**Kick-off: ball joint separator with safety tether, for truck anti-roll bar links**

Truck workshops need a tool to free the link joints of one heavy truck family. With the nut off, the tapered stud stays stuck in its eye. Joint and boot go back on the truck, so neither may be damaged.

**The joint** (heights from the eye's boot-side face towards the stud's end)
- Eye: 60 mm across, up to 35 mm thick, edges rounded 5 mm.
- Stud end: 25 to 55 mm high, always above the eye and in line with it.
- On the boot side, the neck is 42 mm across for 12 mm. The boot then flares at 45 degrees.

**Use**
- Mechanics have 18 mm sockets and a 500 mm bar. Lying under the truck, they pull 200 N.
- That pull must give at least 30 kN on the stud, even when the tool is poorly greased.
- It must leave no lasting bend, greased or not.
- The force must hold when the wrench comes off. Mechanics will then tap the tool with a hammer.
- Free room is 90 mm wide, 110 mm front to back and 200 mm high from the eye's boot-side face, without socket and tether.
- The tool goes on with one hand. Aim for 1.5 kg, tether included.
- The joint lets go suddenly. A tether at least 300 mm long, rated for 75 kg hanging, must tie the tool to the truck without tools.
- Expect road salt, grease and an oily rag.

**Business**
- 3,000 a year.
- Factory cost: 40 euros at most.
- Our maker produces garage hand tools. It has no grinding machines, and one fitter assembles all its special tools.

The designer's answer:

**What the stuck taper asks for**

The pull gives 200 N x 0.5 m = 100 Nm. I rate the tool at 120 Nm, a fifth more. There are two opposite load cases:
- Poor grease (friction about 0.2) gives the least thrust, which must still reach 30 kN.
- Good grease (about 0.1) gives the most thrust, which the frame must survive.

Heights below are from the fork face, on which the eye rests.

**Getting round the eye without touching the boot**

1. **A C-shaped screw press.** A fork slides between eye and boot, and a screw pushes on the stud.
   - A hammered wedge is cheaper, but it drives against the boot that must be reused.
   - A pair of pivoted arms puts the pivot about 40 mm behind the stud and the screw another 40 mm back. With half a nut behind and 17 mm of jaw in front, that is about 109 mm of the 110 mm allowed, and it adds an arm and a pin.
   - A hydraulic spindle needs a cylinder, seals and a fine bore, which the cost aim and a shop without grinders rule out.

2. **The slot centres the stud.** It is 43 mm wide for the 42 mm neck, and the centre of its curve lies on the screw's axis. Pushed home, the stud stands within 0.5 mm of that axis.

3. **The fork is thin in front and thick behind.** It is 18 mm thick at the root, and its underside rises at 12 degrees to leave just under 10 mm at the tips, before chamfering.
   - Just behind the slot, 71 kN x 30 mm / (77 x 18² / 6) gives about 510 MPa.
   - A fork 10 mm thick throughout would see about 1,660 MPa there and bend.
   - The thick root would press into the flaring boot, so a 45-degree chamfer runs under the slot, 6 mm wide at the sides and set back 3 mm.

4. **The wall stands clear of the eye.** It is 41 mm behind the axis, and the eye reaches 30 mm. A 16 mm radius joins wall and fork. It starts 25 mm behind the axis, where the eye's rounded edge lifts clear of it.

**Turning 200 N into 30 kN**

5. **Thread Tr 22 x 3.**
   - At 100 Nm and poor grease, the thread's effective arm is 2.6 mm and the tip's is 0.6 mm, so the thrust is 100 / 3.2 = 31 kN. A Tr 28 x 3 would give only about 26 kN.
   - At 120 Nm and good grease, the tip's arm can fall to 0.15 mm, if the stud touches only its middle. The thrust is then 120 / 1.7 = 71 kN. The frame is sized for this.
   - The core of 18.5 mm carries 71,000 / 269 = 264 MPa.
   - The lead angle is 2.7 degrees and the greased friction angle 5.9, so the load stays on without the wrench.

6. **A captive pad at the tip.** A flat nose of 12.8 mm would rub at a mean radius of 4.3 mm. With poor grease, that cuts the thrust to about 29 kN, below the target. A bare 12 mm ball would give 34 kN, but on a spot about 4.5 mm across; there, 34,000 / 16 = 2,100 MPa leaves a dent. The pad has a 12 mm ball for a head and a flat face 9 mm across.
   - The face rubs at a mean radius of 3 mm, so with poor grease the tip's arm is 0.2 x 3 = 0.6 mm. On a hollow stud end it may rub only at its edge, 4.5 mm out. The arm is then 0.9 mm and the thrust 100 / 3.5 = 29 kN, below the target. Whether the joints have such ends is to be checked. If they do, or if poor grease brings more friction than 0.2, the screw needs a finer thread. Tr 20 x 2 would give 31 kN on a hollow end, but up to 82 kN with good grease, for which the frame must then be sized.
   - On a flat stud end it presses with 31,000 / 64 = 480 MPa. At 120 Nm and good grease, 120 / 1.85 = 65 kN makes that 1,020 MPa, half of what the ball's spot would bear. Whether this marks the stud, above all one whose end isn't flat, is to be tested. If it does, the thrust must be limited.
   - The head sits greased in a spherical seat, on about 93 mm², at 71,000 / 93 = 760 MPa. The nose's rim closes to 11.7 mm and keeps it in. The pad tilts by about 10 degrees before its foot meets the rim, so the face can settle on the stud.
   - The face lies level with the lowest point of the ball, so the pad costs no travel.

7. **Height of the nut.** The boss starts 73.5 mm above the fork face and is 26 mm high. With its whole thread engaged, the pad's face travels from 19 to 63.5 mm. That covers studs of 25 to 55 mm, with room to press and to slide on. A collar stops the screw with the tip at 12 mm.

8. **A head for socket and hammer.** The hexagon measures 17.85 mm across flats, within the tolerance for an 18 mm socket. A round cap, 4.5 mm high, takes the hammer and spares the hexagon's corners.

**A frame that bears 71 kN**

9. **Hardened 42CrMo4.** About 27 mm up, the wall is about 29 mm deep and 52 mm wide on average. Bending gives 71 kN x 56 mm / (52 x 29² / 6) = 545 MPa, and direct pull adds 47 MPa. Structural steel with 355 MPa of yield would open for good. At 44 HRC the steel yields at about 1,230 MPa. I estimate the highest local stress at 930 MPa, by the slot's chamfer; this is still to be tested.

10. **Width only where it works.** The wall narrows from the 77 mm fork to a 34 mm neck, which saves mass.

11. **One forging.** A block round the body weighs 6.8 kg, to be cut down to a fraction of that. Welded plates would put their seams at the loaded corners. At 3,000 a year, I choose dies.
    - They part on the plane of symmetry, so the C's profile and the tether's lug are forged with 5 degrees of draft.
    - The slot is an undercut in these dies and is milled.
    - Sole and fork face carry 4 mm of stock at the parting. Draft takes 3.4 mm of it by the fork's edge, which leaves 0.6 mm to clean up.

**Catching the tool**

12. **Bought chain and quick links.** Wire rope would need pressed ends; chain comes welded and can be hooked back into any link. Fourteen links of 22 mm pitch and two quick links of 30.5 mm inside length reach 369 mm. The quick links are rated at 90 kg and the chain at 120 kg. The forged lug is 4 mm thick, to pass a quick link's 5 mm opening.

**How each piece is made**

- **Body:** drop forged; milled on sole, fork face, wall, slot and chamfer; boss faced, bored and threaded on the lathe; lug drilled; hardened and blackened. The thread is cut while the steel is soft, as nothing can be ground later.
- **Forcing screw:** 42CrMo4, turned from bar. The collar is 24.5 mm across and the thread 22 mm, so little is wasted. The hexagon is milled, and the screw is induction hardened and blackened. The rim stays soft for staking, and so does the cap, as chips may fly from a hard one under the hammer.
- **Pad:** 42CrMo4, turned from bar, hardened like the body and blackened.
- **Bought:** 4.5 mm welded chain, zinc-plated, in cut lengths; two 3.5 mm quick links with sleeves.

**Order of assembly**

1. Hook a quick link into each end of the chain and close the far one.
2. Hook the open one through the body's lug and screw its sleeve shut.
3. Grease the seat, insert the pad's head and stake the rim.
4. Grease the screw and run it into the boss from above.

**Check against the brief**

| Target | Verdict |
|---|---|
| Joint sizes, studs of 25 to 55 mm | Met: the pad's face travels from 19 to 63.5 mm with full thread |
| Joint and boot unharmed | To be tested: on a flat stud end, the pad presses with 1,020 MPa at most, against 2,100 MPa under a bare ball; the chamfer clears the given flare, still to be tested |
| 18 mm socket | Met: 17.85 mm |
| 30 kN, poorly greased | Not shown on a flat stud end: 31 kN rests on an assumed friction of 0.2, and at 0.21 it is 29.7 kN; **missed on a hollow one**, which can cut it to 29 kN; a finer thread would raise both |
| No lasting bend | To be tested; the frame's calculated stresses stay below yield at 120 Nm; the hardness that lets the ball's seat bear 760 MPa, beside the soft rim, is still to be set |
| Force holds without the wrench | Met: 2.7 against 5.9 degrees |
| Hammer taps | Cap provided; to be tested |
| Room 90 x 110 x 200 mm | Met: 77 wide, 96 deep, 175.5 high with the screw wound back |
| On with one hand, 1.5 kg | **Missed: 2.07 kg**; one-handed use to be tried |
| Tether 300 mm, 75 kg | Met hanging: 369 mm, 90 kg; **missed in a fall**, which needs an absorber |
| Tied without tools | Met: the far sleeve turns by hand |
| Salt and grease | Partly met: blackening protects only while oiled, so the tool's instructions ask for a wipe with the oily rag after each job |
| 40 euros | Not costed; the forged body, the screw turned from bar and the bought tether serve it |

**Trade-offs and open points**

- The mass is the price of a frame that survives a well-greased screw. It misses the aim, and this stays open until the buyer answers. Question to the buyer: is 2.07 kg plus the tether's absorber acceptable, or should a thrust limiter allow a lighter frame? I have yet to find room for one and to weigh what it would save.
- The boss is only 1.18 thread diameters high. With the collar down, about 19 mm of thread is engaged.
- The tether's rating is static. A fall of its full length brings 2.07 x 9.81 x 0.369 = 7.5 J, which 880 N stops only over 8.5 mm. The chain must be tied short. As nothing ensures that, the tether needs a spring absorber that bears 75 kg and is sized for a fall of twice its length. That fall brings 15 J, and the drop while the spring stretches adds 0.7 J. A spring that rises to 880 N takes this up over 36 mm. Which spring does this, and where it sits in the chain, is to be worked out.
- I estimate that the C opens by 1.4 mm at 71 kN; this is to be measured.

**Next steps**

The model below lacks the absorber. All three steps hold up its release, and so do the points still open above.

1. Try the pad on stuck joints, and measure the thrust of a poorly greased screw at 100 Nm.
2. Work out the absorber, add it and drop-test the tether.
3. Get the buyer's answer, then cost the tool.

design.py (build123d, millimetres) builds the pieces and their assembly, and ends with product, the parts list, where each made piece names the folder of its shop programs. Its other words: bodies: what moves as one, the first standing still; joins: how the copies of a body hold; joints: a tree, each at 0 in the pose drawn; stops: copies that meet at the end of a range; order: each copy with the way it comes from, and how far; show: about six seconds of the product at work; set: formed after fitting; comes_out: pulls right out; slack: loose by nature, but captive; in_place: wound, tied or threaded where it sits; yearly: how many are made in a year; spec: the ratings, loads, sizes and flows of such a product; turn: leaves its place by turning; lead: screwed in along its way.

FILE: design.py
"""Screw-type ball joint separator with a safety chain."""

from math import atan, cos, pi, radians, sqrt, tan

from build123d import *


# Body: the screw's axis is Z, the sole lies on z = 0, the fork opens toward -Y, the dies part on x = 0
DRAFT = 5
EDGE_R, BLEND_R = 2.5, 10  # forged edges, and the blend of the boss into the bridge
FLASH_LINE = 0.2
FORK_W = 77
FORK_T = 18  # at the root
SOLE_Y, SOLE_SLOPE = 25, 12  # from here the sole rises, so that the prongs taper to their tips
FORK_STOCK = 4  # on sole and fork face, at the parting
SLOT_W = 43
SLOT_CHAMFER, CHAMFER_Y = 6, 3  # under the slot, set back so that it clears the joint's boot where the fork is thick
TIP_Y = -16.5  # prong ends, at the parting
BEVEL_Y, BEVEL = 5.5, 28  # start and angle of the prongs' bevels
WALL_Y, WALL_STOCK = 41, 1.5  # the wall's depth behind the screw
ROOT_R, FORGED_ROOT_R = 16, 13  # between fork face and wall
WINDOW_TOP, THROAT_R = 75, 30  # the milled wall runs out into the throat
NECK_W, NECK_Z, NECK_R = 34, 68.5, 10
FLANK, FLANK_LEAN = 26, 18  # the flanks spread downward and fall toward the back
BOSS_D, BOSS_BOTTOM, BOSS_TOP, BOSS_STOCK = 35, 91.5, 117.5, 1.5
FRAME = [  # corners of the C at the parting: y, z, radius
    (59, -FORK_STOCK, 18),  # heel
    (68, 32, 100), (78, 87, 42),  # back, deepest behind the narrow neck
    (0, 118, 0), (0, 94, 0), (15, 89, 22),  # the bridge ends in the boss, with an arch under it
    (WALL_Y - WALL_STOCK, 62, 45),  # throat
]
LUG_Y, LUG_Z, LUG_D, LUG_HOLE = 71, 10, 16, 8  # the tether's eye, on the heel
LUG_T, LUG_EDGE_R, LUG_BLEND_R = 4, 1.5, 3  # thin enough to pass the quick link's opening

# Thread Tr 22 x 3 (ISO 2904), 7H/7e, right hand
THREAD_D, PITCH, THREAD_ANGLE = 22, 3, 30
PITCH_D = THREAD_D - PITCH / 2
SCREW_ROOT_D, NUT_BORE_D, NUT_ROOT_D = 18.5, 19, 22.5
SCREW_PLAY, NUT_PLAY = 0.07, 0.06  # widen the grooves, for pitch diameters of 20.24 and 20.72
NUT_TURNS, SCREW_TURNS = 11, 26  # of the grooves, with their run-outs
NUT_MOUTH_D = 22.8  # countersink

# Forcing screw: its origin is the underside of the collar
COLLAR_GAP = 1  # to the boss
COLLAR_D, COLLAR_H, COLLAR_RIM = 24.5, 3.5, 2.5
COLLAR_EDGE_R = 0.2  # small, to keep the land that meets the boss
HEX_AF = 17.85  # ISO 272 size 18, +0/-0.27, for a socket
HEX_BOTTOM, HEX_TOP, HEX_TURN = 3, 20, -8
HEX_BLANK_D, HEX_CHAMFER, HEX_ROOT_R = 21, 30, 0.5
CAP_D, CAP_TOP, CAP_R = 15.5, 24.5, 2
CORNER_R = 0.5
RELIEF_D, RELIEF_L, RELIEF_R = 18, 5, 1
SHANK_L = 83
NOSE_D, NOSE_L = 12.8, 5.5
BALL_D = 12  # the pad's head
FOOT_D, FACE_D = 11, 9  # the pad's foot, and its flat face, level with the ball's lowest point
BALL_DEEP = 1.5  # the rim reaches so far past the ball's centre, to be staked over it
SEAT_D = 12.1  # spherical seat, in which the greased ball turns
WELL_D, WELL_L, DRILL_POINT = 5, 8, 118  # grease well behind the ball, from the rim

# Tether
WIRE, LINK_L, LINK_W = 4.5, 31, 19
WELD_D = 4.9  # the burr of a link's butt weld, as a round bead
QUICK_WIRE, QUICK_L, QUICK_W = 3.5, 37.5, 17.5
QUICK_THREAD, QUICK_PITCH = 5, 0.8  # M5
QUICK_GAP, QUICK_SEAT, QUICK_GUIDE = 5, 3, 4  # the opening, and the threads before and behind it
SLEEVE_AF, SLEEVE_L, SLEEVE_MOUTH = 6.5, 13, 0.2
LIE = [
    (-5, 87.4, 8.2, -65, 0, 180),  # through the lug
    (-21, 92.8, 7.7, -151, 4, 43),
    (-36.7, 80.9, 10.1, -138, 5, -92),
    (-48.9, 66.4, 6.4, -94, 2, -156),
    (-49.9, 45.9, 6.6, -81, -5, -28),
    (-55.5, 28.8, 8.8, -148, -7, 51),
    (-70.7, 15.5, 7.8, -147, 8, -39),
    (-78.5, 2.1, 6.1, -76, 2, -158),
    (-70.6, -16.3, 6.7, -58, -5, 149),
    (-59.1, -33.6, 5.9, -44, 1, 29),
    (-42.9, -46.9, 6.6, -32, -2, -28),
    (-24, -56.1, 5.8, -16, 0, 29),
    (-3, -60, 6.3, -2, -2, 150),
    (18.6, -59.9, 5.8, 4, 1, -152),
    (38.2, -54.4, 7, 26, 4, -30),
    (54.6, -37.8, 6.9, 56, 5, 23),
]

SOLE = Plane(Location((0, 0, SOLE_Y * tan(radians(SOLE_SLOPE))), (-SOLE_SLOPE, 0, 0)))  # under the prongs
SCREW_Z = BOSS_TOP + COLLAR_GAP
BALL_Z = BALL_DEEP - SHANK_L
SEAT_TOP = BALL_Z + sqrt(SEAT_D**2 - WELL_D**2) / 2  # where the seat meets the well
WELL_TIP = WELL_L + WELL_D / 2 / tan(radians(DRILL_POINT / 2)) - SHANK_L
STAKE = SEAT_D / 2 - sqrt(SEAT_D**2 / 4 - BALL_DEEP**2)  # by which the rim is closed, a side
NUT_START = BOSS_TOP - (NUT_TURNS - 1) * PITCH  # where the groove begins, on +X
SCREW_START = (0.5 + HEX_TURN / 360 - SCREW_TURNS - 1) * PITCH - COLLAR_GAP  # half a pitch from the nut's groove
QUICK_SIDE, QUICK_R = (QUICK_L - QUICK_W) / 2, (QUICK_W - QUICK_WIRE) / 2


def corner(sketch, x, y):
    return sketch.vertices().sort_by_distance((x, y, 0))[0]


def rounded_outline(corners):
    """A polygon through (x, y, radius) corners."""
    with BuildSketch() as outline:
        Polygon(*[(x, y) for x, y, _ in corners], align=None)
        for x, y, radius in corners:
            if radius:
                fillet(corner(outline, x, y), radius)
    return outline.sketch


def forged_boss(d, length):
    """The +X half of a round boss that rises from z = 0, with draft on both ends."""
    with BuildPart() as boss:
        with BuildSketch(Plane.XZ):
            with Locations((0, length / 2)):
                Trapezoid(length, d, 90 - DRAFT, rotation=-90, align=(Align.CENTER, Align.MIN))
        extrude(amount=d, both=True)
        Cylinder(d / 2, 3 * length, rotation=(0, 0, 180), mode=Mode.INTERSECT)
        fillet(boss.edges().filter_by(GeomType.ELLIPSE), EDGE_R)
    return boss.part


def forged_lug():
    """The +X half of the tether's eye, which grows out of the heel."""
    with BuildPart() as lug:
        with BuildSketch(Plane.YZ):
            with Locations((LUG_Y - LUG_D / 2, LUG_Z)):
                SlotCenterToCenter(LUG_D, LUG_D)
        extrude(amount=LUG_T / 2, taper=DRAFT)
        fillet(lug.edges().group_by(Axis.X)[-1], LUG_EDGE_R)
    return lug.part


def thread_groove(root_d, mouth_d, width, start, turns):
    """Turns of a trapezoidal groove, width wide at the pitch diameter, that rises from z = start on +X."""
    taper = tan(radians(THREAD_ANGLE / 2)) / 2
    root, mouth = width / 2 - abs(root_d - PITCH_D) * taper, width / 2 + abs(mouth_d - PITCH_D) * taper
    with BuildPart() as turn:
        with BuildLine():
            Helix(PITCH, PITCH, PITCH_D / 2)
        with BuildSketch(Plane.XZ):
            Polygon((root_d / 2, -root), (mouth_d / 2, -mouth), (mouth_d / 2, mouth), (root_d / 2, root), align=None)
        sweep(is_frenet=True)
    return [Pos(Z=start + i * PITCH) * turn.part for i in range(turns)]


def make_forging():
    """The body as it leaves the dies."""
    web_top = FORK_T + FORK_STOCK
    shoulder_z = NECK_Z - (FORK_W - NECK_W) / 2 / tan(radians(FLANK))
    tip_z = (SOLE_Y - TIP_Y) * tan(radians(SOLE_SLOPE)) - FORK_STOCK
    side = rounded_outline([(TIP_Y, tip_z, 0), (SOLE_Y, -FORK_STOCK, BLEND_R), *FRAME,
                            (WALL_Y - WALL_STOCK, web_top, FORGED_ROOT_R), (TIP_Y, web_top, 0)])
    front = rounded_outline([(-1, -FORK_W, 0), (FORK_W / 2, -FORK_W, 0), (FORK_W / 2, shoulder_z, NECK_R), (NECK_W / 2, NECK_Z, NECK_R),
                             (NECK_W / 2, 2 * BOSS_TOP, 0), (-1, 2 * BOSS_TOP, 0)])
    boss = Pos(Z=BOSS_BOTTOM) * forged_boss(BOSS_D, BOSS_TOP + BOSS_STOCK - BOSS_BOTTOM)
    lug = forged_lug()
    with BuildPart() as forging:
        with BuildSketch(Plane.YZ):
            add(side)
        extrude(amount=FORK_W / 2 + 1)  # one half of the C
        draft(forging.faces().filter_by(Plane.YZ, reverse=True), Plane.YZ, DRAFT)
        with BuildSketch(Plane.XZ.offset(-WALL_Y)):
            add(front)
        extrude(amount=FORK_W, dir=(0, 1, -tan(radians(FLANK_LEAN))), both=True, mode=Mode.INTERSECT)  # neck and flank
        with Locations(Location((FORK_W / 2, BEVEL_Y, 0), -BEVEL)):  # the prong's bevel
            Box(FORK_W, FORK_W, 3 * web_top, align=(Align.MIN, Align.CENTER, Align.CENTER), mode=Mode.SUBTRACT)
        fillet([edge for edge in forging.edges() if edge.bounding_box().min.X > 1], EDGE_R)
        for feature, radius in ((boss, BLEND_R), (lug, LUG_BLEND_R)):
            add(feature)
            fillet([edge for edge in forging.edges(Select.NEW) if edge.center().X > 0.1], radius)
        mirror(about=Plane.YZ)
        split(bisect_by=Plane.XZ.offset(BOSS_D / 2 - FLASH_LINE), keep=Keep.BOTTOM)
    return forging.part


def make_body():
    forging = make_forging()
    window = rounded_outline([(-WALL_Y, FORK_T, 0), (WALL_Y, FORK_T, ROOT_R), (WALL_Y, WINDOW_TOP, THROAT_R), (-WALL_Y, WINDOW_TOP, 0)])
    turns = thread_groove(NUT_ROOT_D, SCREW_ROOT_D, PITCH / 2 + NUT_PLAY, NUT_START, NUT_TURNS)
    with BuildPart() as body:
        add(forging)
        split(bisect_by=Plane.XY, keep=Keep.TOP)  # sole
        split(bisect_by=SOLE, keep=Keep.TOP)
        split(bisect_by=Plane.XY.offset(BOSS_TOP), keep=Keep.BOTTOM)  # the collar's stop
        with BuildSketch(Plane.YZ):  # fork face, root and wall
            add(window)
        extrude(amount=FORK_W, both=True, mode=Mode.SUBTRACT)
        with BuildSketch():  # slot
            with Locations((0, -SLOT_W / 2)):
                SlotCenterToCenter(SLOT_W, SLOT_W, rotation=90)
        extrude(amount=FORK_T, mode=Mode.SUBTRACT)
        with BuildSketch(SOLE):  # its chamfer
            with Locations((0, CHAMFER_Y - SLOT_W / 2)):
                SlotCenterToCenter(SLOT_W, SLOT_W + 2 * SLOT_CHAMFER, rotation=90)
        extrude(amount=FORK_T, taper=45, mode=Mode.SUBTRACT)
        with Locations((0, 0, BOSS_TOP)):
            CounterSinkHole(NUT_BORE_D / 2, NUT_MOUTH_D / 2, BOSS_TOP - WINDOW_TOP, 90)
        for turn in turns:
            add(turn, mode=Mode.SUBTRACT)
        with Locations(Location((0, LUG_Y, LUG_Z), (0, 90, 0))):  # the tether's eye
            Hole(LUG_HOLE / 2)
    return body.part


def screw_outline():
    """Half the turned section, from the nose's rim to the cap: radius, z, corner radius."""
    ramp = (THREAD_D - RELIEF_D) / 2
    chamfer_h = (HEX_BLANK_D - HEX_AF + CORNER_R) / 2 * tan(radians(HEX_CHAMFER))
    shank = [(NOSE_D / 2 + STAKE, -SHANK_L, 0), (THREAD_D / 2, NOSE_L - SHANK_L, 0), (THREAD_D / 2, -RELIEF_L - ramp, 0),
             (RELIEF_D / 2, -RELIEF_L, RELIEF_R), (RELIEF_D / 2, 0, RELIEF_R), (COLLAR_D / 2, 0, COLLAR_EDGE_R)]
    head = [(COLLAR_D / 2, COLLAR_RIM, CORNER_R), (HEX_BLANK_D / 2, COLLAR_H, CORNER_R), (HEX_BLANK_D / 2, HEX_TOP - chamfer_h, 0),
            ((HEX_AF - CORNER_R) / 2, HEX_TOP, 0), (CAP_D / 2, HEX_TOP, CORNER_R), (CAP_D / 2, CAP_TOP, CAP_R), (0, CAP_TOP, 0)]
    return shank, head


def make_screw(staked=True):
    """As it is with its rim closed over the ball, or as it leaves the machines."""
    shank, head = screw_outline()
    well = [(0, WELL_TIP, 0), (WELL_D / 2, WELL_L - SHANK_L, 0), (WELL_D / 2, -SHANK_L, 0)]
    if staked:
        shank[0] = (NOSE_D / 2, -SHANK_L, 0)
    outline = rounded_outline(well + shank + head)
    turns = thread_groove(SCREW_ROOT_D, NUT_ROOT_D, PITCH / 2 + SCREW_PLAY, SCREW_START, SCREW_TURNS)
    with BuildPart() as flats:
        with BuildSketch(Plane.XY.offset(HEX_BOTTOM)):
            Circle(COLLAR_D)
            RegularPolygon(HEX_AF / 2, 6, major_radius=False, mode=Mode.SUBTRACT)
        extrude(amount=CAP_TOP)
        fillet(flats.edges().group_by(Axis.Z)[0].filter_by(GeomType.LINE), HEX_ROOT_R)
    with BuildPart() as screw:
        with BuildSketch(Plane.XZ):
            add(outline)
            with Locations((0, BALL_Z)):  # the ball's seat
                Circle(SEAT_D / 2, mode=Mode.SUBTRACT)
                if not staked:
                    Rectangle(SEAT_D, BALL_DEEP, align=(Align.CENTER, Align.MAX), mode=Mode.SUBTRACT)
        revolve(axis=Axis.Z)
        add(flats, mode=Mode.SUBTRACT)
        for turn in turns:
            add(turn, mode=Mode.SUBTRACT)
    return screw.part


def make_pad():
    """Its head is a ball, held in the screw's nose; its flat face presses on the stud."""
    r, waist = BALL_D / 2, sqrt(BALL_D**2 - FOOT_D**2) / 2  # the foot leaves the ball this far below its centre
    with BuildPart() as pad:
        with BuildSketch(Plane.XZ):
            with BuildLine():
                ThreePointArc((0, r), (r, 0), (FOOT_D / 2, -waist))
                Polyline((FOOT_D / 2, -waist), (FOOT_D / 2, (FOOT_D - FACE_D) / 2 - r), (FACE_D / 2, -r), (0, -r), (0, r))
            make_face()
        revolve(axis=Axis.Z)
    return pad.part


def make_link():
    """Lies along X, with its butt weld on +Y."""
    side, r = (LINK_L - LINK_W) / 2, (LINK_W - WIRE) / 2
    with BuildPart() as link:
        with BuildLine():
            Line((0, r), (side, r))
            ThreePointArc((side, r), (side + r, 0), (side, -r))
            Line((side, -r), (0, -r))
        with BuildSketch(Plane.YZ):
            with Locations((r, 0)):
                Circle(WIRE / 2)
        sweep()
        mirror(about=Plane.YZ)
        with Locations(Location((0, r, 0), (0, 90, 0))):
            Sphere(WELD_D / 2)
    return link.part


def make_quick_link():
    """The loop lies along X; its opening, between two threaded ends, is on -Y."""
    side, r = QUICK_SIDE, QUICK_R
    guide_end = side - QUICK_SEAT - QUICK_GAP
    with BuildPart() as loop:
        with BuildLine():
            ThreePointArc((side, -r), (side + r, 0), (side, r))
            Line((side, r), (-side, r))
            ThreePointArc((-side, r), (-side - r, 0), (-side, -r))
            Line((-side, -r), (guide_end, -r))
        with BuildSketch(Plane.YZ.offset(side)):
            with Locations((-r, 0)):
                Circle(QUICK_WIRE / 2)
        sweep()
        for end, length in ((side, QUICK_SEAT), (guide_end, QUICK_GUIDE)):
            with BuildSketch(Plane.YZ.offset(end)):
                with Locations((-r, 0)):
                    Circle(QUICK_THREAD / 2)
            extrude(amount=-length)
    return loop.part


def make_sleeve():
    with BuildPart() as sleeve:
        Cylinder(SLEEVE_AF / sqrt(3), SLEEVE_L, align=(Align.CENTER, Align.CENTER, Align.MIN))
        chamfer(sleeve.edges().filter_by(GeomType.CIRCLE), SLEEVE_AF / 12)
        with BuildSketch():
            RegularPolygon(SLEEVE_AF / 2, 6, major_radius=False)
        extrude(amount=SLEEVE_L, mode=Mode.INTERSECT)
        Hole(QUICK_THREAD / 2)
        chamfer(sleeve.edges(Select.LAST).filter_by(GeomType.CIRCLE), SLEEVE_MOUTH)
    return sleeve.part


def lying(x, y, z, heading, slope, roll):
    return Pos(x, y, z) * Rot(Z=heading) * Rot(Y=-slope) * Rot(X=roll)


tether = [lying(*pose) for pose in LIE]
links, quick_links = tether[1:-1], [tether[0], tether[-1]]
gates = [place * Location((QUICK_SIDE, -QUICK_R, 0), (0, -90, 0)) for place in quick_links]

if __name__ == "__main__":
    link, loop, sleeve = make_link(), make_quick_link(), make_sleeve()
    assembly = Compound(children=[
        Location() * make_body(),  # Body-1
        Location((0, 0, SCREW_Z), HEX_TURN) * make_screw(),  # Forcing screw-1
        Location((0, 0, SCREW_Z + BALL_Z)) * make_pad(),  # Pad-1
        *[place * link for place in links],  # Chain link
        *[place * loop for place in quick_links],  # Quick link
        *[place * sleeve for place in gates],  # Quick link sleeve
    ])

LINKS = [f"Chain link-{i + 1}" for i in range(len(links))]
QUICK_LINK = "quick link 3.5 mm, 90 kg, zinc-plated"
CHAIN = ["frame", "quick link 1", *[f"link {i + 1}" for i in range(len(links))], "quick link 2"]  # its bodies, from the lug on
PIVOTS = [(0, LUG_Y + LUG_HOLE / 2, LUG_Z), (tether[0] * Pos(X=QUICK_WIRE - QUICK_L / 2)).position,
          *[(place * Pos(X=LINK_L / 2 - WIRE)).position for place in links]]
STOP_TURN = -COLLAR_GAP / PITCH * 360
GATE_TURNS = (QUICK_SEAT + QUICK_GAP) / QUICK_PITCH
ALONG, ACROSS = tether[0].x_axis.direction, tether[0].y_axis.direction  # of the quick link in the lug
HOOK_AT, HOOK_TURN, HOOK_SLIDE = [0.3, LUG_Y + 5.8, 0], 115, 7.6  # take the lug from that link's bend to its opening
TORQUE = 120  # Nm, the rating
GREASED, PAD_ARM = 0.1, 0.15  # friction in the thread, and the arm in mm of the friction at the pad, if only its middle bears
THREAD_ARM = PITCH_D / 2 * tan(atan(PITCH / pi / PITCH_D) + atan(GREASED / cos(radians(THREAD_ANGLE / 2))))
THRUST = round(1000 * TORQUE / (THREAD_ARM + PAD_ARM), -3)  # 71 kN at the rated torque: what the body must bear
LEAST_THRUST = 37000  # N, what the rated torque must give with little grease left
TETHER_LOAD = 880  # N, the quick link's 90 kg
EYE_R = 26  # where the joint's eye bears on the prongs
UP = [0, 0, 1]

product = {
    "name": "Ball joint separator with safety chain",
    "yearly": 3000,
    "pieces": {
        "Body": {"folder": "body", "material": "alloy steel 42CrMo4", "finish": "blackened steel"},
        "Forcing screw": {"folder": "forcing_screw", "material": "alloy steel 42CrMo4", "finish": "blackened steel", "set": True},
        "Pad": {"folder": "pad", "material": "alloy steel 42CrMo4", "finish": "blackened steel"},
        # bought as one cut length, not as single links
        "Chain link": {"bought": "welded link chain 4.5 x 22, 120 kg, zinc-plated", "material": "mild steel", "finish": "zinc steel", "grams": 8.7},
        "Quick link": {"bought": QUICK_LINK, "material": "mild steel", "finish": "zinc steel", "grams": 6.5, "threads": [
            {"male": True, "d": QUICK_THREAD, "pitch": QUICK_PITCH, "from": [end - length, -QUICK_R, 0], "to": [end, -QUICK_R, 0]}
            for end, length in ((QUICK_SIDE, QUICK_SEAT), (QUICK_SIDE - QUICK_SEAT - QUICK_GAP, QUICK_GUIDE))]},
        "Quick link sleeve": {"bought": QUICK_LINK, "material": "mild steel", "finish": "zinc steel", "grams": 1.7, "threads": [
            {"male": False, "d": QUICK_THREAD, "pitch": QUICK_PITCH, "from": [0, 0, 0], "to": [0, 0, SLEEVE_L]}]},
    },
    "bodies": {
        "frame": ["Body-1"],
        "screw": ["Forcing screw-1", "Pad-1"],
        **{body: [copy] for body, copy in zip(CHAIN[1:], ["Quick link-1", *LINKS, "Quick link-2"])},
        **{f"sleeve {i}": [f"Quick link sleeve-{i}"] for i in (1, 2)},
    },
    "joins": [["Forcing screw-1", "Pad-1", "stake"]],
    "joints": [
        {"name": "press", "type": "screw", "on": "frame", "moves": "screw", "at": [0, 0, BOSS_TOP], "axis": UP, "pitch": PITCH,
         "range": [STOP_TURN, SHANK_L / PITCH * 360], "comes_out": True},
        *[{"name": f"swing {i + 1}", "type": "ball", "on": CHAIN[i], "moves": CHAIN[i + 1], "slack": True,
           "at": pivot, "axis": place.x_axis.direction} for i, (pivot, place) in enumerate(zip(PIVOTS, tether))],
        *[{"name": f"gate {i}", "type": "screw", "on": f"quick link {i}", "moves": f"sleeve {i}", "at": gate.position,
           "axis": gate.z_axis.direction, "pitch": QUICK_PITCH, "range": [0, GATE_TURNS * 360]} for i, gate in enumerate(gates, 1)],
    ],
    "stops": [{"joint": "press", "at": STOP_TURN, "between": ["Forcing screw-1", "Body-1"]}],

    "order": [
        # the chain comes welded; the quick links are opened, hooked into its ends and screwed shut
        {"put": ["Quick link-1"]},
        {"put": ["Quick link-2", "Quick link sleeve-2"], "from": UP, "travel": QUICK_W},
        *[{"put": [copy], "in_place": "threaded"} for copy in LINKS],
        # the lug goes in through the first quick link's opening, along its short leg and round into the bend
        {"put": ["Body-1"], "turn": {"at": HOOK_AT, "axis": UP, "angle": HOOK_TURN},
         "path": [Vector(0, 0, tether[0].position.Z - LUG_Z) - ACROSS, -HOOK_SLIDE * ALONG, -QUICK_L * ACROSS]},
        {"put": ["Quick link sleeve-1"], "from": -ALONG, "travel": QUICK_SEAT + QUICK_GAP},  # screwed shut from its place on the long leg
        {"group": "spindle", "steps": [{"put": ["Forcing screw-1"]}, {"put": ["Pad-1"], "from": [0, 0, -1], "travel": BALL_D}]},
        {"put": ["@spindle"], "from": UP, "travel": SHANK_L + BALL_D, "lead": PITCH, "at": [0, 0, 0]},
    ],
    "show": [
        {"move": {"gate 2": GATE_TURNS * 360}, "seconds": 0.7},
        {"move": {"gate 2": 0}, "seconds": 0.7},
        {"move": {"press": 14 * 360}, "seconds": 2.3},
        {"move": {"press": STOP_TURN}, "seconds": 2.8},
    ],
    "spec": {
        "size": [None, None, SCREW_Z + CAP_TOP],
        "grams": 2070,
        "work": [{"drive": "press", "by": "arm", "out": "press", "travel": 40, "newtons": LEAST_THRUST}],
        "loads": [
            {"joint": "press", "newton_metres": TORQUE},
            {"on": "Pad-1", "newtons": THRUST, "way": UP},
            *[{"on": "Body-1", "newtons": THRUST / 2, "way": [0, 0, -1], "at": [x, 0, FORK_T]} for x in (-EYE_R, EYE_R)],
            *[{"on": "Quick link-1", "newtons": TETHER_LOAD, "way": way} for way in ([-1, 0, 0], [0, 1, 0], UP)],
        ],
    },
}
